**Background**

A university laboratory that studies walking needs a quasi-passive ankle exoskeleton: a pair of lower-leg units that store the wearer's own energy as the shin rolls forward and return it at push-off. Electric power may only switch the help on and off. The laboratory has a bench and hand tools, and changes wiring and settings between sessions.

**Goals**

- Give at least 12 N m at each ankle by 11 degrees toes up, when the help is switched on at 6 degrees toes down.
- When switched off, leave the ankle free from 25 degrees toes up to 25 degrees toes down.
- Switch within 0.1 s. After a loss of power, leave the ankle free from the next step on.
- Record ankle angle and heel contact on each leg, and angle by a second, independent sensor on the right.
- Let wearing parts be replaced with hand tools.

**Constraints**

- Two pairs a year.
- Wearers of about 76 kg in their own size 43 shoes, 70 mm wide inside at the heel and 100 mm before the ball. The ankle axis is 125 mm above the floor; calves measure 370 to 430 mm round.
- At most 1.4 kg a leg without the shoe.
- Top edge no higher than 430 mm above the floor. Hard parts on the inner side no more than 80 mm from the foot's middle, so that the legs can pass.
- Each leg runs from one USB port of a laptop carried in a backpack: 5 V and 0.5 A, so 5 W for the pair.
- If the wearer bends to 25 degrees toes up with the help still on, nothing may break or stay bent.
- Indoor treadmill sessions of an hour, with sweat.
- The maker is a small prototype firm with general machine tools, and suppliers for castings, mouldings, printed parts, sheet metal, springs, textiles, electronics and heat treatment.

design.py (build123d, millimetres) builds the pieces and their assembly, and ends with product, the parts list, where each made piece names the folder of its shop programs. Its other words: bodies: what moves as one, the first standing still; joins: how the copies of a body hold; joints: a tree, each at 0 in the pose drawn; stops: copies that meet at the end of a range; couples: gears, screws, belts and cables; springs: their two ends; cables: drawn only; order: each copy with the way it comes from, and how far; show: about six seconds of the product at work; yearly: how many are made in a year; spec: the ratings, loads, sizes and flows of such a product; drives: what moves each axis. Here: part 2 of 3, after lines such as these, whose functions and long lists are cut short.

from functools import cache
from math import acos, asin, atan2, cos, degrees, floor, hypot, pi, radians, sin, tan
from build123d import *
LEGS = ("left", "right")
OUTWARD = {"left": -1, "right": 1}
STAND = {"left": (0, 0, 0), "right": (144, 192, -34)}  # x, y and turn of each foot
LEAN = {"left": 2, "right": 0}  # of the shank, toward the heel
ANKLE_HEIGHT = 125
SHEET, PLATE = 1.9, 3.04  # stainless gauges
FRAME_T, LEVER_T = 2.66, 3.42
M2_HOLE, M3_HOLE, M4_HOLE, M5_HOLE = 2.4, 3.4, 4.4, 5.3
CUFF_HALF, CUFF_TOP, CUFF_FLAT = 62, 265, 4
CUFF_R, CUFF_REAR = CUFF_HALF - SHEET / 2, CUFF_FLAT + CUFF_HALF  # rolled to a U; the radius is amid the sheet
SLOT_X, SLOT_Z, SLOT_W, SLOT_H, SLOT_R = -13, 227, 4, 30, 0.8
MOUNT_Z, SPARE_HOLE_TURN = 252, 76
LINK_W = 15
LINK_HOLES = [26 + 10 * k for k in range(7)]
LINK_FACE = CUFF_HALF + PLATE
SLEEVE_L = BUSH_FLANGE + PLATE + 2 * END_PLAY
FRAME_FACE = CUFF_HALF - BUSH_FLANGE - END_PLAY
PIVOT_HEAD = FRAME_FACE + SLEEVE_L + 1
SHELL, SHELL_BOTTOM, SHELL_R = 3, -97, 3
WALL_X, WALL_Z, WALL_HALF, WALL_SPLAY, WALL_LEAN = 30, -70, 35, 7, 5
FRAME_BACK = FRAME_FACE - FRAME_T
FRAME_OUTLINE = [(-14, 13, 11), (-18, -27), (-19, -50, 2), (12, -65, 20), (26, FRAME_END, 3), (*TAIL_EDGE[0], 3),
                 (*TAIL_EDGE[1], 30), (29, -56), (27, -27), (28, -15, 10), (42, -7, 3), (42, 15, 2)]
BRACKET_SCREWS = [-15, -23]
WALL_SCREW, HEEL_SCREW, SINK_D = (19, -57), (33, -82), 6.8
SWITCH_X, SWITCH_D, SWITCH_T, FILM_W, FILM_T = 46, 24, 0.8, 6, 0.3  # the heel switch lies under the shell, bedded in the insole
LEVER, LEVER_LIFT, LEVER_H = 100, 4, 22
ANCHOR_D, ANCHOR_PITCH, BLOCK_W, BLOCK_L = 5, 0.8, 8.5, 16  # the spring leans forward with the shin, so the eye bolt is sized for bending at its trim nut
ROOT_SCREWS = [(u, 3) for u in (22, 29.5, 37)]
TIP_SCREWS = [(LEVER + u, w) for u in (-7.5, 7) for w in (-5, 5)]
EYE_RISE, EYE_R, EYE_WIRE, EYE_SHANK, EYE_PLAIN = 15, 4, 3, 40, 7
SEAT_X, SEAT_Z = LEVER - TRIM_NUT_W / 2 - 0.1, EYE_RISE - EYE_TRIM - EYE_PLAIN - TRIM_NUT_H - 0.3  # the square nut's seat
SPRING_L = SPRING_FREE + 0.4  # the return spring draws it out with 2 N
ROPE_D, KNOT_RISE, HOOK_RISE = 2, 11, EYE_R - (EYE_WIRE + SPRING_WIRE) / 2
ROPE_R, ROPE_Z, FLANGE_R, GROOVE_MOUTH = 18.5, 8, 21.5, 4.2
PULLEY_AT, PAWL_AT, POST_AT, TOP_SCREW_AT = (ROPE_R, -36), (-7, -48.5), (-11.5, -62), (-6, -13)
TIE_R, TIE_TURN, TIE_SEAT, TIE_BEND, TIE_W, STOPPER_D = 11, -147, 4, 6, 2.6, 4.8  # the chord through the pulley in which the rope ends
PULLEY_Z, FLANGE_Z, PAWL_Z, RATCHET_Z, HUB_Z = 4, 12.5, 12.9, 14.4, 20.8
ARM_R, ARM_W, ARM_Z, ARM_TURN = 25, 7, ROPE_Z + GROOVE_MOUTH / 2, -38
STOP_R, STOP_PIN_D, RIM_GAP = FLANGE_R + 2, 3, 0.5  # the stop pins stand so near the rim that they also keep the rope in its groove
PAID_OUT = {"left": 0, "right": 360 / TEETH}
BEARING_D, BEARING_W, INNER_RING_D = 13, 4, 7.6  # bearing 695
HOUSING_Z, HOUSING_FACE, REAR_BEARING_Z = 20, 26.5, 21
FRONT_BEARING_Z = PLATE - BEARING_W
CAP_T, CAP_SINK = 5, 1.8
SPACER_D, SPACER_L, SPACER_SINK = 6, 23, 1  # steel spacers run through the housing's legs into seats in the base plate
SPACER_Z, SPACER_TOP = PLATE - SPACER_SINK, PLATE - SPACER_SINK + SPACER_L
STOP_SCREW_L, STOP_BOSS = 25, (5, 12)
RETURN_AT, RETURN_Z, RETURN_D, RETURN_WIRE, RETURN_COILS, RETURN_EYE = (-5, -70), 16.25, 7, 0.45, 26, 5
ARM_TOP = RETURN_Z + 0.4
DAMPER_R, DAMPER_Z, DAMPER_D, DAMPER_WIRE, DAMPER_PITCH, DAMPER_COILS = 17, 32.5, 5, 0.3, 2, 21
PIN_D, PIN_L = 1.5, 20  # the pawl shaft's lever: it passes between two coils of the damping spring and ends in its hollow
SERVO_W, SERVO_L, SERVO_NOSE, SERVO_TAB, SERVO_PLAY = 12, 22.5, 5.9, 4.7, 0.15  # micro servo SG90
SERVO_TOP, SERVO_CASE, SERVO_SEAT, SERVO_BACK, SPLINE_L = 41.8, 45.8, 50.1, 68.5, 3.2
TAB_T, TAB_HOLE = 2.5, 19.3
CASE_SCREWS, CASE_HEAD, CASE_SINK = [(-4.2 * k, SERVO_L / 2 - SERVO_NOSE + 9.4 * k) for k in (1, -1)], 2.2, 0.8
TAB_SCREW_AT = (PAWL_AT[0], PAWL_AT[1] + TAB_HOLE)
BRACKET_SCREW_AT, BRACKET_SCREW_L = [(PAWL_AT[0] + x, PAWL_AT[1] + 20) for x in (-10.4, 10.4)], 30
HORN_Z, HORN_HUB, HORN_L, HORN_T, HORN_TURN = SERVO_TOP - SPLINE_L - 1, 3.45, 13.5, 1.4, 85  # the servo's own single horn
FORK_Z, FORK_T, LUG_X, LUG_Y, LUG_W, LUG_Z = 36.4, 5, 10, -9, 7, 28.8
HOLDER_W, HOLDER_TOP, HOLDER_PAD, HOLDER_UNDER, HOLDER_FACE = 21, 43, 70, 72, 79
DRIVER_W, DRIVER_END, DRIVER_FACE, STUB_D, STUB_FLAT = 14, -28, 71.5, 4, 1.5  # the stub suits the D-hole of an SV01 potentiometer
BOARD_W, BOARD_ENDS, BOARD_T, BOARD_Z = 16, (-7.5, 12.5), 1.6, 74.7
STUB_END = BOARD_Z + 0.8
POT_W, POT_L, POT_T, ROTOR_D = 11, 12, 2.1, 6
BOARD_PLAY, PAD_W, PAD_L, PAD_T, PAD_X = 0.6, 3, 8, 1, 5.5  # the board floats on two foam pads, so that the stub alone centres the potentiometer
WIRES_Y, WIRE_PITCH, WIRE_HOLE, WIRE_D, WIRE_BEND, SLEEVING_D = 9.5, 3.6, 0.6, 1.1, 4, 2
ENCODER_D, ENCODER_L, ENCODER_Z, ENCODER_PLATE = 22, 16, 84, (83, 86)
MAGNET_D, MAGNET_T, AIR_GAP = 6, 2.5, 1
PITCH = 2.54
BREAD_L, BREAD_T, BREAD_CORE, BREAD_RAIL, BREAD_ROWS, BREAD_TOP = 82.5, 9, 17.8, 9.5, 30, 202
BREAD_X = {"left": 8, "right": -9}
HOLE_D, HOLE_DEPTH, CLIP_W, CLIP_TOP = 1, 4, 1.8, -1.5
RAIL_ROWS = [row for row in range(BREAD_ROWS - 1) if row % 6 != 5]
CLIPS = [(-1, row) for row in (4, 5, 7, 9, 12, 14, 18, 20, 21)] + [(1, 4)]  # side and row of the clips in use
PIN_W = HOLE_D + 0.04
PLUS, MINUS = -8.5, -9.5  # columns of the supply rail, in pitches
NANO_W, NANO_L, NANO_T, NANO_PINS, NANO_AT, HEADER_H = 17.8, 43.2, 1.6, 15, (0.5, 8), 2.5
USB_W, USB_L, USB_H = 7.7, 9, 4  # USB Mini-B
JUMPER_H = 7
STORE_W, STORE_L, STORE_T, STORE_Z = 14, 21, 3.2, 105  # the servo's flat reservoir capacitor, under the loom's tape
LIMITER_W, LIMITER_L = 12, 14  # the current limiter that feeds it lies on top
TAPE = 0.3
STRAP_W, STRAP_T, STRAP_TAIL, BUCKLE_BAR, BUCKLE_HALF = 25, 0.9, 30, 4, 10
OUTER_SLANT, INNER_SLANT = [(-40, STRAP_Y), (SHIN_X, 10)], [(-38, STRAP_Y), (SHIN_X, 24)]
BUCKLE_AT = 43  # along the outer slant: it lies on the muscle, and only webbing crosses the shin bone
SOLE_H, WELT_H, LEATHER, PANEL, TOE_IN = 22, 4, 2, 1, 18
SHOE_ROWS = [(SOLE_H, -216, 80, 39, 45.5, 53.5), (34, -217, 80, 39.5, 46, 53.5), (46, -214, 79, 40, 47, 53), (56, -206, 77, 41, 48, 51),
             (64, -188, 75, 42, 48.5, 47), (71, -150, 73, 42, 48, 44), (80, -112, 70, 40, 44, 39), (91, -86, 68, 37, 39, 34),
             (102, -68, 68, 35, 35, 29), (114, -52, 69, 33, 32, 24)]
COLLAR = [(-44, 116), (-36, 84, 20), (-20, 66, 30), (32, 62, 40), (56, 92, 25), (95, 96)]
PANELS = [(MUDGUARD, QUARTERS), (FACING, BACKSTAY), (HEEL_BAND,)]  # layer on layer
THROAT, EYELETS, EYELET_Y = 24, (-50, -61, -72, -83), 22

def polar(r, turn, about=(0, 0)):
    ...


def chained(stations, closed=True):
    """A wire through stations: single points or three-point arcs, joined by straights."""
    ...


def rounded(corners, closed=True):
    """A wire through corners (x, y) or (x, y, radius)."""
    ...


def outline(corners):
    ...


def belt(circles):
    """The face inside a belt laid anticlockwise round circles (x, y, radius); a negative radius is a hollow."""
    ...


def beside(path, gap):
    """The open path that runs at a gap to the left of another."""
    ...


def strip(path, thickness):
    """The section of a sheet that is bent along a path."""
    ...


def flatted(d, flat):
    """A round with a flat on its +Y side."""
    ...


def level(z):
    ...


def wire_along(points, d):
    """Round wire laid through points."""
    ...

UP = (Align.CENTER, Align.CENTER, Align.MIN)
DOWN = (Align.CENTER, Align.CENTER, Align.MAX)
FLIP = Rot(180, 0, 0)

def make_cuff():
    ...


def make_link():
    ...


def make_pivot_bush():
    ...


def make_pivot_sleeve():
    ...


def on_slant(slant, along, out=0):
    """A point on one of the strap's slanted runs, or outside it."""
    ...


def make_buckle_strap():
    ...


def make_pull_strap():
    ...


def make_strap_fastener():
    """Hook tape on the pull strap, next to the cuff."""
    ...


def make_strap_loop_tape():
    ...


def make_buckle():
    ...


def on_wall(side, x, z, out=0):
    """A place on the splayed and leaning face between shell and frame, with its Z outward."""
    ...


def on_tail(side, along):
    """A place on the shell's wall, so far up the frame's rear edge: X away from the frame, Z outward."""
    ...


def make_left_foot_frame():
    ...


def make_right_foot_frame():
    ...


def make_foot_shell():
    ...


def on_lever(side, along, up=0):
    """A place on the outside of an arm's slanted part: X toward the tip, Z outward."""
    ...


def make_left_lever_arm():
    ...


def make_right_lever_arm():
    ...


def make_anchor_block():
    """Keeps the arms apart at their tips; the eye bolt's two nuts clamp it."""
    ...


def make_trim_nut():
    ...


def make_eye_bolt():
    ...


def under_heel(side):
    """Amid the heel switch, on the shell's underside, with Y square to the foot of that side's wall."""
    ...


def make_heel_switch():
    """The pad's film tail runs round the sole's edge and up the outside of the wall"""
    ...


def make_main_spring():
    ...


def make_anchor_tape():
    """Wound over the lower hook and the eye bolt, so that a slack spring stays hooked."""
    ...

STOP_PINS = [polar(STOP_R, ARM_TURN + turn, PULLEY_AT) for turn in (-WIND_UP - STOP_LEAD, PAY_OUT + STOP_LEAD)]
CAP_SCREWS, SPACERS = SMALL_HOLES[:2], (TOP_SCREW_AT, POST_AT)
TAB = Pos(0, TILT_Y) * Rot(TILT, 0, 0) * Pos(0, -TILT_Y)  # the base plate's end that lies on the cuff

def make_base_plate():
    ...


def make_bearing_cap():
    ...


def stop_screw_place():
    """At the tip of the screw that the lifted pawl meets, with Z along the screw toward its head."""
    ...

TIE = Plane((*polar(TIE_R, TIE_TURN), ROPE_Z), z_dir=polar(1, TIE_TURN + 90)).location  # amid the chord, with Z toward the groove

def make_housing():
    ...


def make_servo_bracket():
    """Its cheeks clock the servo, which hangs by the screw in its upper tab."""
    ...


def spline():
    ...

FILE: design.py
def make_servo_case():
    mid = SERVO_L / 2 - SERVO_NOSE
    with BuildPart() as case:
        with BuildSketch(level(SERVO_CASE)):
            with Locations((0, mid)):
                RectangleRounded(SERVO_W, SERVO_L, 0.8)
        extrude(amount=SERVO_BACK - SERVO_CASE)
        fillet(case.edges().group_by(Axis.Z)[-1], 0.5)
        with BuildSketch(level(SERVO_SEAT)):  # tabs
            with Locations((0, mid)):
                RectangleRounded(SERVO_W, SERVO_L + 2 * SERVO_TAB, 0.8)
            with Locations((0, TAB_HOLE), (0, 2 * mid - TAB_HOLE)):
                Circle(1.15, mode=Mode.SUBTRACT)
            with Locations((0, TAB_HOLE + 2), (0, 2 * mid - TAB_HOLE - 2)):
                Rectangle(1.1, 3, mode=Mode.SUBTRACT)
        extrude(amount=TAB_T)
        with BuildSketch(level(SERVO_TOP)):  # gear tower
            Circle(SERVO_NOSE - 0.1)
            with Locations((0, 6)):
                Circle(2.7)
        extrude(amount=SERVO_CASE - SERVO_TOP)
        with Locations((0, 0, SERVO_TOP)):
            Cylinder(2.5, 5, align=UP, mode=Mode.SUBTRACT)
        with BuildSketch(level(SERVO_SEAT + TAB_T + 1), level(SERVO_BACK - 4.5)):  # seams of the gear cover and the bottom cover
            with Locations((0, mid)):
                Rectangle(SERVO_W + 1, SERVO_L + 1)
                RectangleRounded(SERVO_W - 0.4, SERVO_L - 0.4, 0.6, mode=Mode.SUBTRACT)
        extrude(amount=0.3, mode=Mode.SUBTRACT)
        with Locations(*[(*at, SERVO_BACK) for at in CASE_SCREWS]):
            Hole(CASE_HEAD / 2, CASE_SINK)
    return case.part


def make_servo_case_screw():
    with BuildPart() as head:
        Cylinder(CASE_HEAD / 2, CASE_SINK, align=DOWN)
        fillet(head.edges().sort_by(Axis.Z)[-1], 0.3)
        extrude(cross_recess(CASE_HEAD), -CASE_SINK / 2, mode=Mode.SUBTRACT)
    return head.part


def make_servo_output():
    with BuildPart() as output:
        with BuildSketch(level(SERVO_TOP)):
            add(spline())
        extrude(amount=-SPLINE_L)
        with Locations((0, 0, SERVO_TOP)):
            Cylinder(2.45, 4.95, align=UP)
        with Locations((0, 0, SERVO_TOP - SPLINE_L)):
            Cylinder(1, 5, align=UP, mode=Mode.SUBTRACT)
    return output.part


def horn_outline(play=0):
    with BuildSketch() as sketch:
        add(belt([(0, 0, 3 + play), (*polar(HORN_L, HORN_TURN), 2 + play)]))
        Circle(HORN_HUB + play)
    return sketch.sketch


def make_servo_horn():
    with BuildPart() as horn:
        with BuildSketch(level(HORN_Z)):
            add(horn_outline())
            with Locations(*[polar(HORN_L - 2 * k, HORN_TURN) for k in range(5)]):
                Circle(0.5, mode=Mode.SUBTRACT)
        extrude(amount=HORN_T)
        with Locations((0, 0, HORN_Z)):
            Cylinder(HORN_HUB, FORK_Z + FORK_T - HORN_Z, align=UP)
            Hole(M2_HOLE / 2)
        with BuildSketch(level(SERVO_TOP - SPLINE_L)):
            add(spline())
        extrude(amount=SPLINE_L, mode=Mode.SUBTRACT)
    return horn.part


def make_servo_arm():
    edge = LUG_Y - LUG_W / 2
    with BuildPart() as arm:
        with BuildSketch(level(FORK_Z)):
            add(belt([(0, 0, 5), (-LUG_X, LUG_Y, LUG_W / 2), (LUG_X, LUG_Y, LUG_W / 2)]))
            with Locations((0, edge - 1)):
                SlotOverall(2 * LUG_X - LUG_W, 10, mode=Mode.SUBTRACT)
            with Locations(polar(4, HORN_TURN)):
                RectangleRounded(8, 8.4, 1.2, rotation=HORN_TURN)
            with Locations((-LUG_X, LUG_Y), (LUG_X, LUG_Y), (0, 0)):
                Circle(M2_HOLE / 2, mode=Mode.SUBTRACT)
        extrude(amount=FORK_T)
        with BuildSketch(level(HORN_Z)):  # the horn's blade lies in this pocket and drives the arm
            add(horn_outline(SERVO_PLAY))
        extrude(amount=FORK_T, mode=Mode.SUBTRACT)
    return arm.part


def make_spring_lug():
    """Holds one end of the damping spring; its step lies against the servo arm's edge."""
    top, edge, end = LUG_Y + LUG_W / 2, LUG_Y - LUG_W / 2, -DAMPER_R - 5
    with BuildPart() as lug:
        with BuildSketch(Plane.YZ):
            add(outline([(top, LUG_Z, 1), (top, FORK_Z), (edge, FORK_Z), (edge, FORK_Z + 3, 0.8), (end, FORK_Z + 3, 5), (end, LUG_Z - 0.3, 3.5), (edge, LUG_Z - 0.3), (edge + 1, LUG_Z)]))
            with Locations((-DAMPER_R, DAMPER_Z)):
                Circle(DAMPER_D / 2 + 0.15, mode=Mode.SUBTRACT)
        extrude(amount=LUG_W / 2, both=True)
        with Locations((0, DAMPER_D / 2 - DAMPER_R, DAMPER_Z)):  # the spring is screwed in past this peg
            Cylinder((DAMPER_PITCH - DAMPER_WIRE) / 2 - 0.05, 2.6, rotation=(90, 0, 0))
        with Locations((0, LUG_Y, FORK_Z)):
            Hole(0.85, 6.8)
    return lug.part


def make_damping_spring():
    r, length = (DAMPER_D - DAMPER_WIRE) / 2, DAMPER_PITCH * DAMPER_COILS
    with BuildPart() as spring:
        add(wire_along([(*polar(r, 45 * k), length * (k / 8 / DAMPER_COILS - 0.5)) for k in range(8 * DAMPER_COILS + 1)], DAMPER_WIRE))
        with Locations((0, 0, -length / 2 - r)):  # one end keeps its loop, by which it is screwed in
            Torus(r, DAMPER_WIRE / 2, rotation=(90, 0, 0))
            with Locations((r, 0)):
                Cylinder(DAMPER_WIRE / 2 - 0.03, r, align=UP)
    return spring.part


def return_spring(leg):
    """From the peg on the housing to the neck on the pulley's arm; as the rope pays out, it curves round the ratchet's guard."""
    r, eye = (RETURN_D - RETURN_WIRE) / 2, (RETURN_EYE + RETURN_WIRE) / 2 + 0.02
    peg, screw = Vector(*RETURN_AT) - Vector(*PULLEY_AT), Vector(*polar(ARM_R, ARM_TURN + PAID_OUT[leg]))
    path = Edge.make_line(peg, screw)
    count, points = 8 * RETURN_COILS, []
    for k in range(count + 1):
        f = (eye + 1.5 + (path.length - 2 * eye - 3) * k / count) / path.length
        way = path % f
        points.append(path @ f + Vector(way.Y, -way.X) * r * cos(k * pi / 4) - Vector(0, 0, r * sin(k * pi / 4)))
    with BuildPart() as spring:
        add(wire_along(points, RETURN_WIRE))
        for at, coil in ((peg, points[0]), (screw, points[-1])):
            with Locations(at):
                Torus(eye, RETURN_WIRE / 2)
            way = (coil - at).normalized()
            root = at + way * eye
            with Locations(Plane(root, z_dir=way)):
                Cylinder(RETURN_WIRE / 2 - 0.03, (coil - root).length + 0.1, align=UP)
    return spring.part


def make_left_return_spring():
    return return_spring("left")


def make_right_return_spring():
    return return_spring("right")


# ================================================================ ankle sensors
def hex_pocket(across):
    return Face(rounded([polar(across / 2 / cos(pi / 6), 60 * k) for k in range(6)]))


def sensor_holder(magnet):
    half = HOLDER_W / 2
    with BuildPart() as holder:
        with BuildSketch(Plane.YZ):
            add(outline([(-half, HOLDER_UNDER), (12, HOLDER_UNDER), (16, LINK_FACE), (HOLDER_TOP, LINK_FACE), (HOLDER_TOP, HOLDER_PAD),
                         (21.5, HOLDER_PAD), (15.5, HOLDER_FACE), (-half, HOLDER_FACE)]))
        extrude(amount=half, both=True)
        with BuildSketch(level(LINK_FACE)):
            add(outline([(-half, -half, half), (half, -half, half), (half, HOLDER_TOP - 9, 3), (5, HOLDER_TOP, 2), (-5, HOLDER_TOP, 2), (-half, HOLDER_TOP - 9, 3)]))
            with Locations(*[(0, y) for y in LINK_HOLES[:2]]):
                Circle(M4_HOLE / 2, mode=Mode.SUBTRACT)
        extrude(amount=HOLDER_FACE - LINK_FACE, mode=Mode.INTERSECT)
        with BuildSketch(level(HOLDER_PAD)):
            with Locations(*[(0, y) for y in LINK_HOLES[:2]]):
                add(hex_pocket(7.3))
        extrude(amount=2, both=True, mode=Mode.SUBTRACT)
        with BuildSketch(level(HOLDER_UNDER - 1)):  # pocket for the sensor board
            add(board_outline(BOARD_PLAY))
        extrude(amount=BOARD_Z + BOARD_T + PAD_T - HOLDER_UNDER + 1, mode=Mode.SUBTRACT)
        with BuildSketch(level(HOLDER_FACE)):  # a slot for each wire
            with Locations(*[(k * WIRE_PITCH, WIRES_Y + 1.2) for k in (-1, 0, 1)]):
                SlotOverall(5.2, SLEEVING_D + 0.3, rotation=90)
        extrude(amount=BOARD_Z - HOLDER_FACE, mode=Mode.SUBTRACT)
        if magnet:  # cup for the encoder's magnet
            with Locations((0, 0, HOLDER_FACE)):
                Cylinder(MAGNET_D / 2 + 1.4, ENCODER_Z - AIR_GAP - HOLDER_FACE, align=UP)
            with Locations((0, 0, ENCODER_Z - AIR_GAP)):
                Hole(MAGNET_D / 2 + 0.05, MAGNET_T)
    return holder.part


def make_left_sensor_holder():
    return sensor_holder(False)


def make_right_sensor_holder():
    return sensor_holder(True)


def make_sensor_driver():
    """Stands on the foot frame, holds the pivot's head and turns the potentiometer."""
    half = DRIVER_W / 2
    with BuildPart() as driver:
        with BuildSketch(level(FRAME_FACE)):
            add(outline([(-half, DRIVER_END, 1.5), (half, DRIVER_END, 1.5), (half, half, half), (-half, half, half)]))
            with Locations(*[(0, y) for y in BRACKET_SCREWS]):
                Circle(M3_HOLE / 2, mode=Mode.SUBTRACT)
        extrude(amount=DRIVER_FACE - FRAME_FACE)
        with Locations((0, 0, FRAME_FACE)):  # room for the link
            Box(DRIVER_W, LINK_W + 3, PIVOT_HEAD + 0.4 - FRAME_FACE, align=UP, mode=Mode.SUBTRACT)
        with BuildSketch(level(PIVOT_HEAD)):
            add(hex_pocket(8.4))
        extrude(amount=3.8, mode=Mode.SUBTRACT)
        with BuildSketch(level(DRIVER_FACE)):
            with Locations(*[(0, y) for y in BRACKET_SCREWS]):
                add(hex_pocket(5.8))
        extrude(amount=-2.6, mode=Mode.SUBTRACT)
        with BuildSketch(level(DRIVER_FACE)):
            add(flatted(STUB_D, STUB_FLAT))
        extrude(amount=STUB_END - DRIVER_FACE)
        chamfer(driver.edges().group_by(Axis.Z)[-1], 0.3)
    return driver.part


def make_encoder_bracket():
    (under, face), r = ENCODER_PLATE, ENCODER_D / 2 + 2
    with BuildPart() as bracket:
        with BuildSketch(level(under)):
            add(outline([(-DRIVER_W / 2, DRIVER_END, 1.5), (DRIVER_W / 2, DRIVER_END, 1.5), (r, -r, 4), (r, r, 6), (-r, r, 6), (-r, -r, 4)]))
        extrude(amount=face - under)
        with BuildSketch(level(DRIVER_FACE)):
            add(outline([(x * DRIVER_W / 2, y, 1.5) for x, y in ((-1, DRIVER_END), (1, DRIVER_END), (1, -HOLDER_W / 2 - 1), (-1, -HOLDER_W / 2 - 1))]))
        extrude(amount=under - DRIVER_FACE)
        with Locations((0, 0, face)):
            CounterBoreHole(5.5, ENCODER_D / 2 + 0.1, face - ENCODER_Z)
        with Locations(*[(0, y, face) for y in BRACKET_SCREWS]):
            Hole(M3_HOLE / 2)
    return bracket.part


def make_encoder():
    with BuildPart() as encoder:
        Cylinder(ENCODER_D / 2, ENCODER_L, align=UP)
        chamfer(encoder.edges().filter_by(GeomType.CIRCLE), 0.6)
        with Locations((0, ENCODER_D / 2 - 1, 6)):  # cable outlet
            Cylinder(2.2, 4, rotation=(-90, 0, 0), align=UP)
    return encoder.part


def make_magnet():
    with BuildPart() as magnet:
        Cylinder(MAGNET_D / 2, MAGNET_T, align=UP)
        chamfer(magnet.edges().filter_by(GeomType.CIRCLE), 0.2)
    return magnet.part


def board_outline(play=0):
    x, (y0, y1) = BOARD_W / 2 + play, BOARD_ENDS
    return outline([(-x, y0 - play, 6), (x, y0 - play, 6), (x, y1 + play, 1), (-x, y1 + play, 1)])


BOARD_HOLE = STUB_D + 0.8


def make_sensor_board():
    with BuildPart() as board:
        with BuildSketch():
            add(board_outline())
            Circle(BOARD_HOLE / 2, mode=Mode.SUBTRACT)
            with Locations(*[(k * WIRE_PITCH, WIRES_Y) for k in (-1, 0, 1)]):
                Circle(WIRE_HOLE / 2, mode=Mode.SUBTRACT)
        extrude(amount=BOARD_T)
    return board.part


def make_board_pad():
    with BuildPart() as pad:
        Box(PAD_W, PAD_L, PAD_T, align=UP)
    return pad.part


def make_wire_sleeve():
    """Shrunk over a wire where it leaves its solder joint and turns up the strut."""
    with BuildPart() as sleeve:
        with BuildSketch():
            Circle(SLEEVING_D / 2)
            Circle(WIRE_D / 2 + 0.05, mode=Mode.SUBTRACT)
        revolve(axis=Axis((0, WIRE_BEND, 0), (-1, 0, 0)), revolution_arc=90)
        extrude(sleeve.faces().sort_by(Axis.Y)[-1], 3)
    return sleeve.part


def make_potentiometer():
    with BuildPart() as pot:
        with BuildSketch():
            RectangleRounded(POT_W, POT_L, 2)
            Circle(ROTOR_D / 2 + 0.05, mode=Mode.SUBTRACT)
        extrude(amount=POT_T)
    return pot.part


def make_potentiometer_rotor():
    with BuildPart() as rotor:
        with BuildSketch(level(0.1)):
            Circle(ROTOR_D / 2)
            add(flatted(STUB_D + 0.06, STUB_FLAT + 0.03), mode=Mode.SUBTRACT)
        extrude(amount=POT_T - 0.1)
    return rotor.part


# ================================================================ controller: from the breadboard's face, at the first row of its channel
def hole_at(column, row, z=0):
    return (column * PITCH, -row * PITCH, z)


def breadboard(rails):
    mid = -(BREAD_ROWS - 1) * PITCH / 2
    x0, x1 = -BREAD_CORE - BREAD_RAIL, BREAD_CORE + BREAD_RAIL * (1 in rails)
    holes = [(side * (1.5 + k), row) for side in (-1, 1) for k in range(5) for row in range(BREAD_ROWS)]
    holes += [(-side * column, row) for side in rails for column in (PLUS, MINUS) for row in RAIL_ROWS]
    with BuildPart() as board:
        with Locations(((x0 + x1) / 2, mid)):
            Box(x1 - x0, BREAD_L, BREAD_T, align=DOWN)
        with BuildSketch(level(-BREAD_T)):  # dovetails for a further board
            with Locations(*[(x1, mid + k * BREAD_L / 3) for k in (-1, 1)]):
                Polygon((0, -1.5), (1.5, -2), (1.5, 2), (0, 1.5), align=None)
        extrude(amount=BREAD_T - 3)
        with Locations((0, mid)):
            Box(2.6, BREAD_L, 2.5, align=DOWN, mode=Mode.SUBTRACT)
        with Locations(*[(side * BREAD_CORE, mid) for side in rails]):
            Box(0.4, BREAD_L, 0.6, align=DOWN, mode=Mode.SUBTRACT)
        with Locations(*[hole_at(3.5 * side, row, CLIP_TOP) for side, row in CLIPS]):
            Box(4 * PITCH + CLIP_W, CLIP_W, HOLE_DEPTH, align=DOWN, mode=Mode.SUBTRACT)
        with Locations(*[hole_at(column, RAIL_ROWS[-1] / 2, CLIP_TOP) for column in (PLUS, MINUS)]):
            Box(CLIP_W, RAIL_ROWS[-1] * PITCH + CLIP_W, HOLE_DEPTH, align=DOWN, mode=Mode.SUBTRACT)
        with Locations(*[hole_at(*hole) for hole in holes]):
            Box(HOLE_D, HOLE_D, HOLE_DEPTH, align=DOWN, mode=Mode.SUBTRACT)
    return board.part


def clip(pitches):
    """The spring channel that grips the pins of one row, along X."""
    with BuildPart() as channel:
        Box(pitches * PITCH + CLIP_W, CLIP_W, HOLE_DEPTH, align=DOWN)
        Box(pitches * PITCH + CLIP_W, HOLE_D, HOLE_DEPTH - 0.4, align=DOWN, mode=Mode.SUBTRACT)
    return channel.part


def make_row_contact():
    return clip(4)


def make_rail_contact():
    return clip(RAIL_ROWS[-1])


def make_left_breadboard():
    return breadboard((-1,))


def make_right_breadboard():
    return breadboard((-1, 1))


def make_controller():
    with BuildPart() as nano:
        with BuildSketch():
            Rectangle(NANO_W, NANO_L)
            with GridLocations(6 * PITCH, PITCH, 2, NANO_PINS):
                Rectangle(PIN_W, HOLE_D, mode=Mode.SUBTRACT)
            with GridLocations(6 * PITCH, 16 * PITCH, 2, 2):
                Circle(0.8, mode=Mode.SUBTRACT)
        extrude(amount=NANO_T)
        with Locations((0, -11, NANO_T)):  # lamps
            with GridLocations(2, 1, 4, 1):
                Box(1.2, 2, 0.7, align=UP)
    return nano.part


def make_controller_header():
    """The moulding that holds a row of pins along X."""
    with BuildPart() as body:
        Box(NANO_PINS * PITCH, PITCH, HEADER_H, align=UP)
        with GridLocations(PITCH, 1, NANO_PINS, 1):
            Box(PIN_W, PIN_W, HEADER_H, align=UP, mode=Mode.SUBTRACT)
    return body.part


def make_controller_pin():
    with BuildPart() as pin:
        with Locations((0, 0, -3)):
            Box(PIN_W, HOLE_D, 3 + HEADER_H + NANO_T + 1.2, align=UP)
    return pin.part


def make_controller_chip():
    with BuildPart() as chip:
        Box(7, 7, 1.1, align=UP, rotation=(0, 0, 45))
    return chip.part


def make_reset_button():
    with BuildPart() as button:
        Box(6, 3.6, 1.8, align=UP)
        Box(3, 1.5, 2.5, align=UP)
    return button.part


def make_program_header():
    with BuildPart() as header:
        Box(3 * PITCH, 2 * PITCH, 2.5, align=UP)
        with GridLocations(PITCH, PITCH, 3, 2):
            Box(0.64, 0.64, 8, align=UP)
    return header.part


def make_usb_socket():
    with BuildPart() as socket:
        Box(USB_W, USB_L, USB_H, align=UP)
        with Locations((0, 1.5, USB_H / 2)):
            Box(USB_W - 0.8, USB_L - 3, USB_H - 0.9, mode=Mode.SUBTRACT)
    return socket.part


def make_usb_plug():
    """From the socket's mouth, along Z."""
    with BuildPart() as plug:
        Box(USB_W - 0.8, USB_H - 0.86, 5.5, align=DOWN)
        Box(USB_W - 0.8, USB_H - 0.9, 1, align=UP)
        for z, w, h in ((1, 11, 8), (17, 11, 8), (21, 7, 6.5)):
            with BuildSketch(level(z)):
                RectangleRounded(w, h, 2)
        loft(ruled=True)
        with Locations(*[(x, y, 11) for x in (-2.4, -0.8, 0.8, 2.4) for y in (-4, 4)]):  # grip ribs
            Box(0.7, 0.6, 8)
        with Locations((0, 0, 21)):
            Cone(2.7, 2.3, 10, align=UP)
        with Locations(*[(0, 0, z) for z in (22.5, 25, 27.5)]):
            Cylinder(3.1, 1.4, align=UP)
    return plug.part


def make_jumper_pin():
    with BuildPart() as pin:
        Cylinder(1.2, JUMPER_H, align=UP)
        Box(PIN_W, HOLE_D, 3, align=DOWN)
    return pin.part


def make_lamp():
    with BuildPart() as lamp:
        with GridLocations(1, PITCH, 1, 2):
            with Locations((0, 0, -3)):
                Box(PIN_W, HOLE_D, 6.2, align=UP)
        with BuildSketch(Plane.XZ):
            add(outline([(0, 3), (2, 3), (2, 4), (1.5, 4), (1.5, 8.2, 1.4), (0, 8.2)]))
        revolve(axis=Axis.Z)
    return lamp.part


def resistor(pitches):
    with BuildPart() as part:
        with Locations((0, 0, 1.6)):
            Cylinder(1.15, 6, rotation=(0, 90, 0))
            Box(pitches * PITCH, 0.6, 0.6)
        with Locations((0, 0, -3)):
            with GridLocations(pitches * PITCH, 1, 2, 1):
                Box(PIN_W, HOLE_D, 5, align=UP)
    return part.part


def make_resistor():
    return resistor(4)


def make_pull_up_resistor():
    return resistor(3)


def make_reservoir_capacitor():
    with BuildPart() as store:
        Box(STORE_W, STORE_L, STORE_T, align=UP)
        fillet(store.edges().filter_by(Axis.Y), 1)
    return store.part


def make_current_limiter():
    with BuildPart() as module:
        Box(LIMITER_W, LIMITER_L, BOARD_T, align=UP)
        with Locations((0, -2, BOARD_T)):
            Box(4, 5, 1.5, align=UP)
    return module.part


# ================================================================ tape
def bridge(half):
    """Tape stuck over a lead: across, and up from the face."""
    return beside([(-half, 0), (-5, 0, 1), (-2.6, 3.2, 2), (2.6, 3.2, 2), (5, 0, 1), (half, 0)], TAPE / 2)


def make_cuff_tape():
    with BuildPart() as tape:
        with BuildSketch(Plane.XZ):
            add(strip([(CUFF_HALF + up, across, *r) for across, up, *r in bridge(16)], TAPE))
        revolve(axis=Axis.Z, revolution_arc=CUFF_TAPE_ARC)
    return tape.part


def make_edge_tape():
    with BuildPart() as tape:
        with BuildSketch(Plane.XZ):
            with Locations((CUFF_HALF, CUFF_TOP)):
                Rectangle(TAPE, EDGE_TAPE_H, align=(Align.MIN, Align.MAX))
        revolve(axis=Axis.Z, revolution_arc=CUFF_TAPE_ARC)
    return tape.part


def make_lever_tape():
    with BuildPart() as tape:
        with BuildSketch(Plane.YZ):
            add(strip(bridge(LEVER_H / 2 - 0.5), TAPE))
        extrude(amount=5, both=True)
    return tape.part


def make_frame_tape():
    """Over the lever's nuts and the heel switch's lead, on the left leg's outer frame."""
    (front, rear), drape = FRAME_TAPE_X, [(-FRAME_FACE - up, z, *r) for z, up, *r in FRAME_TAPE_DRAPE]
    with BuildPart() as tape:
        with BuildSketch(Plane.YZ.offset(front)):
            add(strip(beside(drape, TAPE / 2), TAPE))
        extrude(amount=rear - front)
        with BuildSketch(Plane.XZ):
            add(outline(FRAME_OUTLINE))
        extrude(amount=HOLDER_FACE, mode=Mode.INTERSECT)
    return tape.part


def make_heel_tape():
    """Keeps the heel switch's lead in the corner behind the frame's edge"""
    with BuildPart() as tape:
        with BuildSketch(Plane.XZ):
            add(strip(beside([(-6, FRAME_T), (2.5, FRAME_T, 1), (4.5, 0, 1), (6.5, 0)], TAPE / 2), TAPE))
        extrude(amount=4, both=True)
    return tape.part


FRAME_TAPE_X, FRAME_TAPE_DRAPE = (18.5, 41.5), [(-26, 0), (-7, 0, 2), (4, 6, 2), (10, 6, 2), (12.5, 0, 1), (14, 0)]  # height, and how far off the frame
HEEL_TAPE_AT = 14  # up the frame's rear edge
CUFF_TAPE_ARC, CUFF_TAPES = 24, [(10, 236), (50, 247)]  # where each patch begins, and its height
EDGE_TAPE_TURN, EDGE_TAPE_H = 48, 17
WRAP_ROWS = [(55, 13.5), (118, 17.5)]  # height and half width


def make_loom_tape():
    with BuildPart() as tape:
        for y, half in WRAP_ROWS:
            with BuildSketch(Plane.XZ.offset(-y)):
                add(strip([(-8.5, TAPE / 2), (-half, TAPE / 2, 1), (-half + 1, 14, 7), (half - 1, 14, 7), (half, TAPE / 2, 1), (8.5, TAPE / 2)], TAPE))
        loft(ruled=True)
    return tape.part


# ================================================================ the wearer's shoes
def shoe_section(side, z, toe, heel, *widths):
    """side: the way of the big toe."""
    back, waist, ball = widths
    front = heel - 50
    marks = [(heel - 7, 0.57 * back), (heel - 23, 0.89 * back), (front, back)]
    marks += [(front + f * (toe - front), w) for f, w in ((0.3, waist), (0.63, ball), (0.83, 0.8 * ball), (0.96, 0.44 * ball))]
    ring = [(heel, 0), *marks, (toe, 0), *[(x, -w) for x, w in marks[::-1]]]
    points = [(x, y + side * TOE_IN * (min(x, 0) / SHOE_ROWS[0][1]) ** 5, z) for x, y in ring]
    steps = [0, 1, 2, 3.1, 5.4, 7.7, 9.5, 10.7, 11.6]
    return Wire([Edge.make_spline(points, periodic=True, parameters=steps + [2 * steps[-1] - s for s in steps[-2::-1]])])


@cache
def last(side, out=0):
    return Solid.make_loft([shoe_section(side, z, toe - 2 * out, heel + out, *[w + out for w in widths]) for z, toe, heel, *widths in SHOE_ROWS])


@cache
def instep(side, x, y):
    """A place on the facings, above x and y, with its Z outward."""
    point, normal = max(last(side, 2 * PANEL).find_intersection_points(Axis((x, y, 0), (0, 0, 1))), key=lambda hit: hit[0].Z)
    return Plane(point, z_dir=normal if normal.Z > 0 else -normal).location


def shoe_upper(side):
    room = [(z, toe + 2.5 + 0.3 * (higher[1] - toe), heel - LEATHER, *[w - LEATHER for w in widths])
            for (z, toe, heel, *widths), higher in zip(SHOE_ROWS, SHOE_ROWS[1:] + SHOE_ROWS[-1:])]
    room = [(ANKLE_HEIGHT + SHELL_BOTTOM, *room[0][1:]), (37, *room[1][1:]), *room[2:-1], (room[-1][0] + 1, room[-1][1] + 3, *room[-1][2:])]
    with BuildPart() as upper:
        for layer, panels in enumerate(PANELS, 1):
            for panel in panels:
                add(extrude(Plane.XZ * outline(panel), 70, both=True, mode=Mode.PRIVATE) & last(side, layer * PANEL))
        with Locations((-75, 0, 100)):
            Box(80, THROAT, 70, mode=Mode.SUBTRACT)
        add(last(side))
        add(Solid.make_loft([shoe_section(side, *row) for row in room]), mode=Mode.SUBTRACT)
        with Locations(Pos(0, 0, ANKLE_HEIGHT) * under_heel(-side)):  # the insole gives under the heel switch
            Cylinder(SWITCH_D / 2 + 0.5, SWITCH_T, align=DOWN, mode=Mode.SUBTRACT)
            Box(FILM_W + 1, WALL_HALF - SHELL_R - SHELL, FILM_T, align=(Align.CENTER, Align.MIN, Align.MAX), mode=Mode.SUBTRACT)
        with BuildSketch(Plane.XZ):
            add(outline([*COLLAR, (COLLAR[-1][0], 130), (COLLAR[0][0], 130)]))
        extrude(amount=70, both=True, mode=Mode.SUBTRACT)
    return upper.part


def shoe_sole(side):
    _, toe, heel, back, waist, ball = SHOE_ROWS[0]
    widths = (back, waist, ball - 2.5)  # the upper bulges over the welt at the ball
    edge = [(0, -2), (7, 2.5), (SOLE_H - WELT_H - 0.5, 5), (SOLE_H - WELT_H, 4), (SOLE_H, 4)]  # height, and how far it stands out: the welt lies on top
    with BuildPart() as sole:
        add(Solid.make_loft([shoe_section(side, z, toe - out, heel + out, *[w + out for w in widths]) for z, out in edge], ruled=True))
        with BuildSketch(Plane.XZ):  # toe spring, arch and tread
            add(outline([(-105, -1), (-105, 0), (-150, 3, 150), (toe - 6, 17), (toe - 6, -1)]))
            add(outline([(-55, -1), (-25, 6, 40), (2, 7, 2), (4, -1)]))
            with Locations(*[(x, 0) for x in (*range(-126, -60, 15), *range(18, 80, 15))]):
                Rectangle(4, 7)
        extrude(amount=80, both=True, mode=Mode.SUBTRACT)
    return sole.part


def make_eyelet():
    with BuildPart() as eyelet:
        with BuildSketch(Plane.XZ):
            add(outline([(2.2, 0), (4, 0), (4, 1, 0.6), (2.2, 1, 0.6)]))
        revolve(axis=Axis.Z)
    return eyelet.part


def make_left_shoe_upper():
    return shoe_upper(1)


def make_right_shoe_upper():
    return shoe_upper(-1)


def make_left_shoe_sole():
    return shoe_sole(1)


def make_right_shoe_sole():
    return shoe_sole(-1)


# ================================================================ standard parts
NUTS = {2: (4, 1.6), 3: (5.5, 2.4), 4: (7, 3.2), 5: (8, 4.7)}  # across flats, height
NUT_COLLARS = {3: 1.6, 4: 1.8, 5: 1.5}  # what a nylon-insert nut is higher
WASHERS = {3: (3.2, 7, 0.5), 5: (5.3, 10, 1)}
BUTTONS = {3: (5.7, 1.65, 2), 4: (7.6, 2.2, 2.5), 5: (9.5, 2.75, 3)}  # head, its height, key
PANS = {2: (4, 1.6), 2.2: (4.2, 1.8), 2.9: (5.5, 2.4), 3: (5.6, 2.4)}
CROSS_HEADS = {2.5: 5.5, 3: 6.3}  # ISO 7046, to the sharp edge


def cross_recess(head):
    with BuildSketch() as sketch:
        Rectangle(0.55 * head, 0.13 * head)
        Rectangle(0.13 * head, 0.55 * head)
    return sketch.sketch


def button_screw(d, length):
    head, height, key = BUTTONS[d]
    with BuildPart() as screw:
        with BuildSketch(Plane.XZ):
            add(Face(chained([[Vector(0, -length)], [Vector(d / 2, -length)], [Vector(d / 2, 0)], [Vector(head / 2, 0)],
                              [Vector(head / 2, 0.15 * height), Vector(0.38 * head, 0.65 * height), Vector(0.2 * head, height)], [Vector(0, height)]])))
        revolve(axis=Axis.Z)
        with BuildSketch(level(height)):
            add(hex_pocket(key))
        extrude(amount=-0.6 * height, mode=Mode.SUBTRACT)
    return screw.part


def pan_screw(d, length):
    head, height = PANS[d]
    with BuildPart() as screw:
        with BuildSketch(Plane.XZ):
            add(outline([(0, -length), (d / 2, -length), (d / 2, 0), (head / 2, 0), (head / 2, height, 0.55 * height), (0, height)]))
        revolve(axis=Axis.Z)
        with BuildSketch(level(height)):
            add(cross_recess(head))
        extrude(amount=-0.6 * height, mode=Mode.SUBTRACT)
    return screw.part


def countersunk_cross_screw(d, length):
    head = CROSS_HEADS[d]
    with BuildPart() as screw:
        with BuildSketch(Plane.XZ):
            add(outline([(0, -length), (d / 2, -length), (d / 2, (d - head) / 2), (head / 2, 0), (0, 0)]))
        revolve(axis=Axis.Z)
        extrude(cross_recess(head), -0.2 * head, mode=Mode.SUBTRACT)
    return screw.part


def countersunk_screw(length):
    with BuildPart() as screw:
        with BuildSketch(Plane.XZ):
            add(outline([(0, -length), (1.5, -length), (1.5, -1.86), (3.36, 0), (0, 0)]))
        revolve(axis=Axis.Z)
        extrude(hex_pocket(2), 1.1, dir=(0, 0, -1), mode=Mode.SUBTRACT)
    return screw.part


def cap_screw(length):
    with BuildPart() as screw:
        Cylinder(2.75, 3, align=UP)
        chamfer(screw.edges().sort_by(Axis.Z)[-1], 0.25)
        Cylinder(1.5, length, align=DOWN)
        with BuildSketch(level(3)):
            add(hex_pocket(2.5))
        extrude(amount=-1.65, mode=Mode.SUBTRACT)
    return screw.part


def hex_bolt(d, length):
    with BuildPart() as bolt:
        extrude(hex_pocket(NUTS[d][0]), 0.7 * d)
        Cylinder(d / 2, length, align=DOWN)
    return bolt.part


def nut(d, collar=0):
    across, height = NUTS[d]
    with BuildPart() as part:
        extrude(hex_pocket(across), height)
        if collar:
            Cylinder(0.45 * across, height + collar, align=UP)
        Hole(d / 2)
    return part.part


def lock_nut(d):
    return nut(d, NUT_COLLARS[d])


def ring(bore, d, height, align=UP):
    with BuildPart() as part:
        Cylinder(d / 2, height, align=align)
        Hole(bore / 2)
    return part.part


def bearing_outer_ring():
    with BuildPart() as part:
        with BuildSketch(Plane.XZ):
            r, seal = INNER_RING_D / 2 + 0.05, BEARING_D / 2 - 1.2
            add(outline([(r, 0.3), (seal, 0.3), (seal, 0), (BEARING_D / 2, 0), (BEARING_D / 2, BEARING_W), (seal, BEARING_W), (seal, BEARING_W - 0.3), (r, BEARING_W - 0.3)]))
        revolve(axis=Axis.Z)
    return part.part


def dowel(d, length):
    with BuildPart() as pin:
        Cylinder(d / 2, length, align=UP)
    return pin.part


def make_spring_pin():
    with BuildPart() as pin:
        with BuildSketch():
            Circle(PIN_D / 2 + 0.04)
            Circle(PIN_D / 2 - 0.3, mode=Mode.SUBTRACT)
            Rectangle(0.2, PIN_D, align=(Align.CENTER, Align.MIN), mode=Mode.SUBTRACT)
        extrude(amount=PIN_L)
    return pin.part


# ================================================================ where each piece lies
SIDES = {-1: Rot(90, 0, 0), 1: Rot(0, 0, 180) * Rot(90, 0, 0)}  # X along the foot, Y up, Z outward
LEVER_AT = Pos(0, 0, LEVER_LIFT)
CLUTCH = Pos(CUFF_REAR, 0, MOUNT_Z) * Plane.YZ.location * TAB.inverse()
WING_INSIDE = FRAME_BACK - SHELL

# Breadboard holes (column, row). The controller's pins stand in columns -2.5 and 3.5, rows 1 to 15.
HOLES = {"D9": (5.5, 4), "A0": (-4.5, 4), "A1": (-5.5, 5), "A3": (-4.5, 7), "A5": (-4.5, 9), "5V": (-4.5, 12), "GND": (-5.5, 14),
         "servo plus": (-4.5, 18), "servo minus": (MINUS, 13), "rail plus": (PLUS, 15), "rail minus": (MINUS, 16), "lamp": (-4.5, 20),
         "store plus": (-3.5, 18), "store minus": (MINUS, 24), "feed in": (PLUS, 19), "feed minus": (MINUS, 20), "feed out": (-2.5, 18), "switch minus": (MINUS, 22),
         "sensor plus": (PLUS, 25), "sensor minus": (MINUS, 26), "encoder plus": (PLUS, 27), "encoder minus": (MINUS, 28)}

def foot_of(leg):
    x, y, turn = STAND[leg]
    return Pos(x, y, ANKLE_HEIGHT) * Rot(0, 0, turn)


def shank_of(leg):
    return foot_of(leg) * Rot(0, LEAN[leg], 0)


def bread_of(leg):
    return shank_of(leg) * SIDES[OUTWARD[leg]] * Pos(BREAD_X[leg], BREAD_TOP, CUFF_HALF + BREAD_T)


def spot(frame, *point):
    return (frame * Pos(*point)).position


def way_of(frame, *way):
    return spot(frame, *way) - frame.position


def rope_exit(leg):
    return spot(shank_of(leg) * CLUTCH, PULLEY_AT[0] - ROPE_R, PULLEY_AT[1], ROPE_Z)


def spring_of(leg):
    """At the spring's lower hook, with Z toward the pulley."""
    eye = spot(foot_of(leg) * LEVER_AT, LEVER, 0, EYE_RISE)
    way = (rope_exit(leg) - eye).normalized()
    return Plane(eye + way * HOOK_RISE, x_dir=way_of(foot_of(leg), 0, 1, 0), z_dir=way).location


def rope_mouth(leg):
    """Where the rope comes out from between the pulley's flanges."""
    return rope_exit(leg) + way_of(spring_of(leg), 0, 0, -(FLANGE_R ** 2 - ROPE_R ** 2) ** 0.5)


def on_side(frame, side, x, z, out):
    return frame * SIDES[side] * Pos(-side * x, z, out)


@cache
def layout(leg):
    """For each body of a leg: the places of its pieces."""
    foot, shank, bread, s = foot_of(leg), shank_of(leg), bread_of(leg), OUTWARD[leg]
    floor, lever, clutch, Leg = foot * Pos(0, 0, -ANKLE_HEIGHT), foot * LEVER_AT, shank * CLUTCH, leg.title()
    outer, foot_outer = shank * SIDES[s], foot * SIDES[s]
    pulley, pawl, nano = clutch * Pos(*PULLEY_AT), clutch * Pos(*PAWL_AT), bread * Pos(*hole_at(*NANO_AT))
    both = lambda frame, points, out, turn=Pos(): [on_side(frame, side, *p, out) * turn for side in (-1, 1) for p in points]
    held = lambda side: [(0, z) for z in (LINK_HOLES[-2:] if side == s else LINK_HOLES[:2] + LINK_HOLES[-2:])]
    seats = lambda at: [at * Pos(0, 0, z) for z in (FRONT_BEARING_Z, REAR_BEARING_Z)]
    chip = lambda y: [nano * Pos(0, y, HEADER_H + NANO_T)]
    board = outer * Pos(0, 0, BOARD_Z + BOARD_T) * Rot(0, 180, 0)
    wheel = pulley * Rot(0, 0, PAID_OUT[leg])
    arm_screw, knot = wheel * Pos(*polar(ARM_R, ARM_TURN)), spring_of(leg) * Pos(0, 0, SPRING_L)
    tips = lambda end: [on_side(lever, end * head, *p, BLOCK_W / 2 + LEVER_T) for p, head in zip(TIP_SCREWS, (1, 1, 1, s))]  # the upper rear screw has its head outward
    strap = [shank * Pos(0, 0, SLOT_Z) * turn for turn in (Pos(), FLIP)][::s]
    mount, right = clutch * TAB, leg == "right"
    walls = lambda at, out, turn=Pos(): [foot * on_wall(side, *at, out) * turn for side in (-1, 1)]
    buckle = Plane(on_slant(OUTER_SLANT, BUCKLE_AT, STRAP_T / 2), x_dir=Vector(*OUTER_SLANT[1]) - Vector(*OUTER_SLANT[0]),
                   z_dir=Vector(*on_slant(OUTER_SLANT, 0, 1)) - Vector(*OUTER_SLANT[0])).location
    return {
        "feet": {
            f"{Leg} shoe sole": [floor], f"{Leg} shoe upper": [floor],
            f"{Leg} shoe eyelet": [floor * instep(-s, x, side * EYELET_Y) for x in EYELETS for side in (-1, 1)],
            "Foot shell": [foot], "Left foot frame": [foot], "Right foot frame": [foot], "Left lever arm": [lever], "Right lever arm": [lever],
            "Heel switch": [foot * under_heel(s)], "Heel tape": [foot * on_tail(s, HEEL_TAPE_AT)],
            "Wall screw": walls(WALL_SCREW, 0.04 - SHELL, FLIP), "Heel screw": walls(HEEL_SCREW, 0.04 - SHELL, FLIP),
            "Shell screw": [on_side(foot, -s, 0, z, WING_INSIDE) * FLIP for z in BRACKET_SCREWS],
            "Shell nut": walls(WALL_SCREW, FRAME_T) + [on_side(foot, -s, 0, z, FRAME_FACE) for z in BRACKET_SCREWS],
            "Lever screw": both(lever, ROOT_SCREWS, FRAME_BACK - LEVER_T, FLIP),
            "Lever nut": both(lever, ROOT_SCREWS, FRAME_FACE, Rot(0, 0, 30)),
            "Tip screw": tips(1), "Tip nut": tips(-1),
            "Anchor block": [lever], "Tip spacer": [on_side(lever, 1, *p, -BLOCK_W / 2) for p in TIP_SCREWS[2:]],
            "Eye bolt": [lever * Pos(LEVER, 0, EYE_RISE)], "Trim nut": [lever * Pos(LEVER, 0, SEAT_Z)],
            "Anchor nut": [lever * Pos(LEVER, 0, -LEVER_H / 2) * FLIP],
            "Pivot sleeve": both(foot, [(0, 0)], FRAME_FACE + SLEEVE_L, FLIP), "Pivot washer": both(foot, [(0, 0)], FRAME_FACE + SLEEVE_L),
            "Pivot bolt": both(foot, [(0, 0)], PIVOT_HEAD), "Pivot nut": both(foot, [(0, 0)], FRAME_BACK - LEVER_T, FLIP),
            "Sensor driver": [foot_outer],
            "Driver screw": [foot_outer * Pos(0, y, WING_INSIDE) * FLIP for y in BRACKET_SCREWS],
            "Driver nut": [foot_outer * Pos(0, y, DRIVER_FACE - 2.6) for y in BRACKET_SCREWS],
            "Potentiometer rotor": [foot_outer * Pos(0, 0, BOARD_Z) * Rot(0, 180, 0)],
            "Encoder bracket": [foot_outer] * right, "Encoder": [foot_outer * Pos(0, 0, ENCODER_Z)] * right,
            "Encoder nut": [foot_outer * Pos(0, BRACKET_SCREWS[1], ENCODER_PLATE[1])] * right,
            "Lever tape": [lever * on_lever(s, 7.5)], "Frame tape": [foot] * (not right),
            "Main spring": [spring_of(leg)], "Anchor tape": [spring_of(leg)]},
        f"{leg} shank": {
            "Cuff": [shank], "Link": both(shank, [(0, 0)], CUFF_HALF), "Pivot bush": both(shank, [(0, 0)], CUFF_HALF),
            "Link screw": [on_side(shank, side, *p, CUFF_HALF - SHEET) * FLIP for side in (-1, 1) for p in held(side)],
            "Link nut": [on_side(shank, side, *p, LINK_FACE) for side in (-1, 1) for p in held(side)],
            "Holder screw": [outer * Pos(0, y, CUFF_HALF - SHEET) * FLIP for y in LINK_HOLES[:2]],
            "Holder nut": [outer * Pos(0, y, HOLDER_PAD - 2) for y in LINK_HOLES[:2]],
            f"{Leg} sensor holder": [outer], "Sensor board": [board], "Potentiometer": [board * Pos(0, 0, BOARD_T)],
            "Board pad": [outer * Pos(x, 0, BOARD_Z + BOARD_T) for x in (-PAD_X, PAD_X)],
            "Wire sleeve": [outer * Pos(k * WIRE_PITCH, WIRES_Y, BOARD_Z + BOARD_T) for k in (-1, 0, 1)],
            "Encoder magnet": [outer * Pos(0, 0, ENCODER_Z - AIR_GAP - MAGNET_T)] * right,
            "Buckle strap": strap[:1], "Buckle": [strap[0] * buckle], "Pull strap": strap[1:], "Strap fastener": strap[1:], "Strap loop tape": strap[1:],
            "Base plate": [clutch], "Bearing cap": [clutch], "Housing": [clutch],
            "Bearing outer ring": seats(pulley) + seats(pawl), "Stop pin": [clutch * Pos(*at) for at in STOP_PINS],
            "Mount screw": [mount * Pos(0, 0, -SHEET - BUTTONS[5][0] ** 2 / 8 / CUFF_R) * FLIP], "Mount washer": [mount * Pos(0, 0, PLATE)], "Mount nut": [mount * Pos(0, 0, PLATE + WASHERS[5][2])],
            "Housing spacer": [clutch * Pos(*at, SPACER_Z) for at in SPACERS], "Housing washer": [clutch * Pos(*at, SPACER_TOP) for at in SPACERS],
            "Top screw": [clutch * Pos(*TOP_SCREW_AT) * FLIP], "Top nut": [clutch * Pos(*TOP_SCREW_AT, SPACER_TOP + WASHERS[3][2])],
            "Post screw": [clutch * Pos(*POST_AT, SPACER_TOP + WASHERS[3][2])], "Post nut": [clutch * Pos(*POST_AT) * FLIP],
            "Cap screw": [clutch * Pos(*at, CAP_SINK - CAP_T) * FLIP for at in CAP_SCREWS], "Cap nut": [clutch * Pos(*at, PLATE) for at in CAP_SCREWS],
            "Stop insert": [clutch * stop_screw_place() * Pos(0, 0, STOP_BOSS[1])],
            "Pawl stop screw, thread lock": [clutch * stop_screw_place() * Pos(0, 0, STOP_SCREW_L)],
            "Bracket insert": [clutch * Pos(*at, HOUSING_FACE) for at in BRACKET_SCREW_AT],
            "Servo bracket": [clutch], "Bracket screw": [clutch * Pos(*at, SERVO_SEAT) for at in BRACKET_SCREW_AT],
            "Servo case": [pawl], "Servo case screw": [pawl * Pos(*at, SERVO_BACK) for at in CASE_SCREWS], "Servo screw": [clutch * Pos(*TAB_SCREW_AT, SERVO_SEAT + TAB_T)],
            f"{Leg} return spring": [pulley * Pos(0, 0, RETURN_Z)],
            f"{Leg} breadboard": [bread], f"{Leg} row contact": [bread * Pos(*hole_at(3.5 * side, row, CLIP_TOP)) for side, row in CLIPS],
            f"{Leg} rail contact": [bread * Pos(*hole_at(column, RAIL_ROWS[-1] / 2, CLIP_TOP)) * Rot(0, 0, 90) for column in (PLUS, MINUS)],
            "Controller": [nano * Pos(0, 0, HEADER_H)],
            "Controller header": [nano * Pos(k * PITCH, 0) * Rot(0, 0, 90) for k in (-3, 3)],
            "Controller pin": [nano * Pos(k * PITCH, (row - NANO_PINS // 2) * PITCH) for k in (-3, 3) for row in range(NANO_PINS)],
            "Controller chip": chip(5), "Reset button": chip(-5), "Program header": chip(-18.5), "USB socket": chip(NANO_L / 2 + 1.5 - USB_L / 2),
            "USB plug": [chip(NANO_L / 2 + 1.5)[0] * Pos(0, 0, USB_H / 2) * Rot(-90, 0, 0)],
            "Jumper pin": [bread * Pos(*hole_at(*hole)) for name, hole in HOLES.items() if right or name not in ("A1", "encoder plus", "encoder minus")],
            "Lamp": [bread * Pos(*hole_at(-1.5, 20.5))], "Resistor": [bread * Pos(*hole_at(MINUS + 2, 21))],
            "Pull-up resistor": [bread * Pos(*hole_at(PLUS + 1.5, HOLES["A5"][1]))],
            "Reservoir capacitor": [outer * Pos(0, STORE_Z, CUFF_HALF)], "Current limiter": [outer * Pos(0, STORE_Z - 3, CUFF_HALF + STORE_T)],
            "Cuff tape": [shank * Pos(CUFF_FLAT, 0, z) * Rot(0, 0, turn - 90 if s < 0 else 90 - turn - CUFF_TAPE_ARC) for turn, z in CUFF_TAPES],
            "Edge tape": [shank * Pos(CUFF_FLAT, 0) * Rot(0, 0, EDGE_TAPE_TURN - 90)] * right, "Loom tape": [outer * Pos(0, 0, CUFF_HALF)]},
        f"{leg} pulley": {
            "Pulley": [wheel], "Pulley shaft": [wheel], "Ratchet": [wheel * Pos(0, 0, RATCHET_Z)], "Pulley bearing inner ring": seats(pulley),
            "Pulley nut": [pulley * Pos(0, 0, REAR_BEARING_Z + BEARING_W)],
            "Stopper knot": [wheel * TIE * Pos(0, 0, -TIE_SEAT)],
            "Arm washer": [arm_screw * Pos(0, 0, ARM_TOP)], "Arm screw": [arm_screw * Pos(0, 0, ARM_TOP + WASHERS[3][2])]},
        f"{leg} pawl": {
            "Pawl": [pawl * Pos(0, 0, PAWL_Z)], "Pawl shaft": [pawl], "Pawl bearing inner ring": seats(pawl),
            "Pawl pin": [pawl * Pos(0, 2.3, DAMPER_Z) * Rot(90, 0, 0)]},
        f"{leg} servo arm": {
            "Servo output": [pawl], "Servo horn": [pawl], "Servo arm": [pawl], "Horn screw": [pawl * Pos(0, 0, FORK_Z) * FLIP],
            "Spring lug": [pawl * Pos(x, 0) for x in (-LUG_X, LUG_X)], "Lug screw": [pawl * Pos(x, LUG_Y, FORK_Z + FORK_T) for x in (-LUG_X, LUG_X)],
            "Damping spring": [pawl * Pos(0, -DAMPER_R, DAMPER_Z) * Plane.YZ.location]},
        f"{leg} rope end": {"Rope knot": [knot], "Hook tape": [knot]}}


def places(name, leg):
    return [at for pieces in layout(leg).values() for at in pieces.get(name, [])]


def copies(name, piece):
    return [at * piece for leg in LEGS for at in places(name, leg)]


def named(leg, *names):
    """The names of a leg's copies of these pieces; the left leg's are counted first."""
    return [f"{name}-{k + 1 + (len(places(name, 'left')) if leg == 'right' else 0)}" for name in names for k in range(len(places(name, leg)))]


if __name__ == "__main__":
    assembly = Compound(children=[
        *copies("Left shoe sole", make_left_shoe_sole()),  # Left shoe sole
        *copies("Left shoe upper", make_left_shoe_upper()),  # Left shoe upper
        *copies("Left shoe eyelet", make_eyelet()),  # Left shoe eyelet
        *copies("Right shoe eyelet", make_eyelet()),  # Right shoe eyelet
        *copies("Right shoe sole", make_right_shoe_sole()),  # Right shoe sole
        *copies("Right shoe upper", make_right_shoe_upper()),  # Right shoe upper
        *copies("Foot shell", make_foot_shell()),  # Foot shell
        *copies("Left foot frame", make_left_foot_frame()),  # Left foot frame
        *copies("Right foot frame", make_right_foot_frame()),  # Right foot frame
        *copies("Left lever arm", make_left_lever_arm()),  # Left lever arm
        *copies("Right lever arm", make_right_lever_arm()),  # Right lever arm
        *copies("Heel switch", make_heel_switch()),  # Heel switch
        *copies("Wall screw", countersunk_screw(10)),  # Wall screw
        *copies("Heel screw", countersunk_screw(6)),  # Heel screw
        *copies("Shell screw", button_screw(3, 10)),  # Shell screw
        *copies("Shell nut", lock_nut(3)),  # Shell nut
        *copies("Lever screw", button_screw(3, 12)),  # Lever screw
        *copies("Lever nut", lock_nut(3)),  # Lever nut
        *copies("Tip screw", pan_screw(3, 20)),  # Tip screw
        *copies("Anchor block", make_anchor_block()),  # Anchor block
        *copies("Tip spacer", ring(3.2, 5, BLOCK_W)),  # Tip spacer
        *copies("Tip nut", lock_nut(3)),  # Tip nut
        *copies("Eye bolt", make_eye_bolt()),  # Eye bolt
        *copies("Anchor nut", lock_nut(ANCHOR_D)),  # Anchor nut
        *copies("Trim nut", make_trim_nut()),  # Trim nut
        *copies("Pivot sleeve", make_pivot_sleeve()),  # Pivot sleeve
        *copies("Pivot washer", ring(*WASHERS[5])),  # Pivot washer
        *copies("Pivot bolt", hex_bolt(5, 20)),  # Pivot bolt
        *copies("Pivot nut", lock_nut(5)),  # Pivot nut
        *copies("Sensor driver", make_sensor_driver()),  # Sensor driver
        *copies("Driver screw", pan_screw(3, 35)),  # Driver screw
        *copies("Driver nut", nut(3)),  # Driver nut
        *copies("Potentiometer rotor", make_potentiometer_rotor()),  # Potentiometer rotor
        *copies("Encoder bracket", make_encoder_bracket()),  # Encoder bracket
        *copies("Encoder", make_encoder()),  # Encoder
        *copies("Encoder nut", nut(3)),  # Encoder nut
        *copies("Lever tape", make_lever_tape()),  # Lever tape
        *copies("Frame tape", make_frame_tape()),  # Frame tape
        *copies("Heel tape", make_heel_tape()),  # Heel tape
        *copies("Main spring", make_main_spring()),  # Main spring
        *copies("Anchor tape", make_anchor_tape()),  # Anchor tape
        *copies("Cuff", make_cuff()),  # Cuff
        *copies("Link", make_link()),  # Link
        *copies("Pivot bush", make_pivot_bush()),  # Pivot bush
        *copies("Link screw", button_screw(4, 12)),  # Link screw
        *copies("Link nut", lock_nut(4)),  # Link nut
        *copies("Holder screw", button_screw(4, 12)),  # Holder screw
        *copies("Holder nut", nut(4)),  # Holder nut
        *copies("Left sensor holder", make_left_sensor_holder()),  # Left sensor holder
        *copies("Right sensor holder", make_right_sensor_holder()),  # Right sensor holder
        *copies("Sensor board", make_sensor_board()),  # Sensor board
        *copies("Potentiometer", make_potentiometer()),  # Potentiometer
        *copies("Board pad", make_board_pad()),  # Board pad
        *copies("Wire sleeve", make_wire_sleeve()),  # Wire sleeve
        *copies("Encoder magnet", make_magnet()),  # Encoder magnet
        *copies("Buckle strap", make_buckle_strap()),  # Buckle strap
        *copies("Pull strap", make_pull_strap()),  # Pull strap
        *copies("Strap fastener", make_strap_fastener()),  # Strap fastener
        *copies("Strap loop tape", make_strap_loop_tape()),  # Strap loop tape
        *copies("Buckle", make_buckle()),  # Buckle
        *copies("Base plate", make_base_plate()),  # Base plate
        *copies("Bearing cap", make_bearing_cap()),  # Bearing cap
        *copies("Housing", make_housing()),  # Housing
        *copies("Bearing outer ring", bearing_outer_ring()),  # Bearing outer ring
        *copies("Stop pin", dowel(STOP_PIN_D, 12)),  # Stop pin
        *copies("Mount screw", button_screw(5, 25)),  # Mount screw
        *copies("Mount washer", ring(*WASHERS[5])),  # Mount washer
        *copies("Mount nut", lock_nut(5)),  # Mount nut
        *copies("Housing spacer", ring(3.2, SPACER_D, SPACER_L)),  # Housing spacer
        *copies("Housing washer", ring(*WASHERS[3])),  # Housing washer
        *copies("Top screw", cap_screw(30)),  # Top screw
        *copies("Top nut", nut(3)),  # Top nut
        *copies("Post screw", pan_screw(3, 30)),  # Post screw
        *copies("Post nut", nut(3)),  # Post nut
        *copies("Cap screw", pan_screw(2, 8)),  # Cap screw
        *copies("Cap nut", nut(2)),  # Cap nut
        *copies("Stop insert", ring(2.5, 3.5, 4, DOWN)),  # Stop insert
        *copies("Pawl stop screw, thread lock", countersunk_cross_screw(2.5, STOP_SCREW_L)),  # Pawl stop screw, thread lock
        *copies("Bracket insert", ring(3, 4, 4, DOWN)),  # Bracket insert
        *copies("Servo bracket", make_servo_bracket()),  # Servo bracket
        *copies("Bracket screw", countersunk_cross_screw(3, BRACKET_SCREW_L)),  # Bracket screw
        *copies("Servo case", make_servo_case()),  # Servo case
        *copies("Servo case screw", make_servo_case_screw()),  # Servo case screw
        *copies("Servo screw", pan_screw(2.2, 9.5)),  # Servo screw
        *copies("Left return spring", make_left_return_spring()),  # Left return spring
        *copies("Right return spring", make_right_return_spring()),  # Right return spring
        *copies("Left breadboard", make_left_breadboard()),  # Left breadboard
        *copies("Right breadboard", make_right_breadboard()),  # Right breadboard
        *copies("Left row contact", make_row_contact()),  # Left row contact
        *copies("Right row contact", make_row_contact()),  # Right row contact
        *copies("Left rail contact", make_rail_contact()),  # Left rail contact
        *copies("Right rail contact", make_rail_contact()),  # Right rail contact
        *copies("Controller", make_controller()),  # Controller
        *copies("Controller header", make_controller_header()),  # Controller header
        *copies("Controller pin", make_controller_pin()),  # Controller pin
        *copies("Controller chip", make_controller_chip()),  # Controller chip
        *copies("Reset button", make_reset_button()),  # Reset button
        *copies("Program header", make_program_header()),  # Program header
        *copies("USB socket", make_usb_socket()),  # USB socket
        *copies("USB plug", make_usb_plug()),  # USB plug
        *copies("Jumper pin", make_jumper_pin()),  # Jumper pin
        *copies("Lamp", make_lamp()),  # Lamp
        *copies("Resistor", make_resistor()),  # Resistor
        *copies("Pull-up resistor", make_pull_up_resistor()),  # Pull-up resistor
        *copies("Current limiter", make_current_limiter()),  # Current limiter
        *copies("Reservoir capacitor", make_reservoir_capacitor()),  # Reservoir capacitor
        *copies("Cuff tape", make_cuff_tape()),  # Cuff tape
        *copies("Edge tape", make_edge_tape()),  # Edge tape
        *copies("Loom tape", make_loom_tape()),  # Loom tape
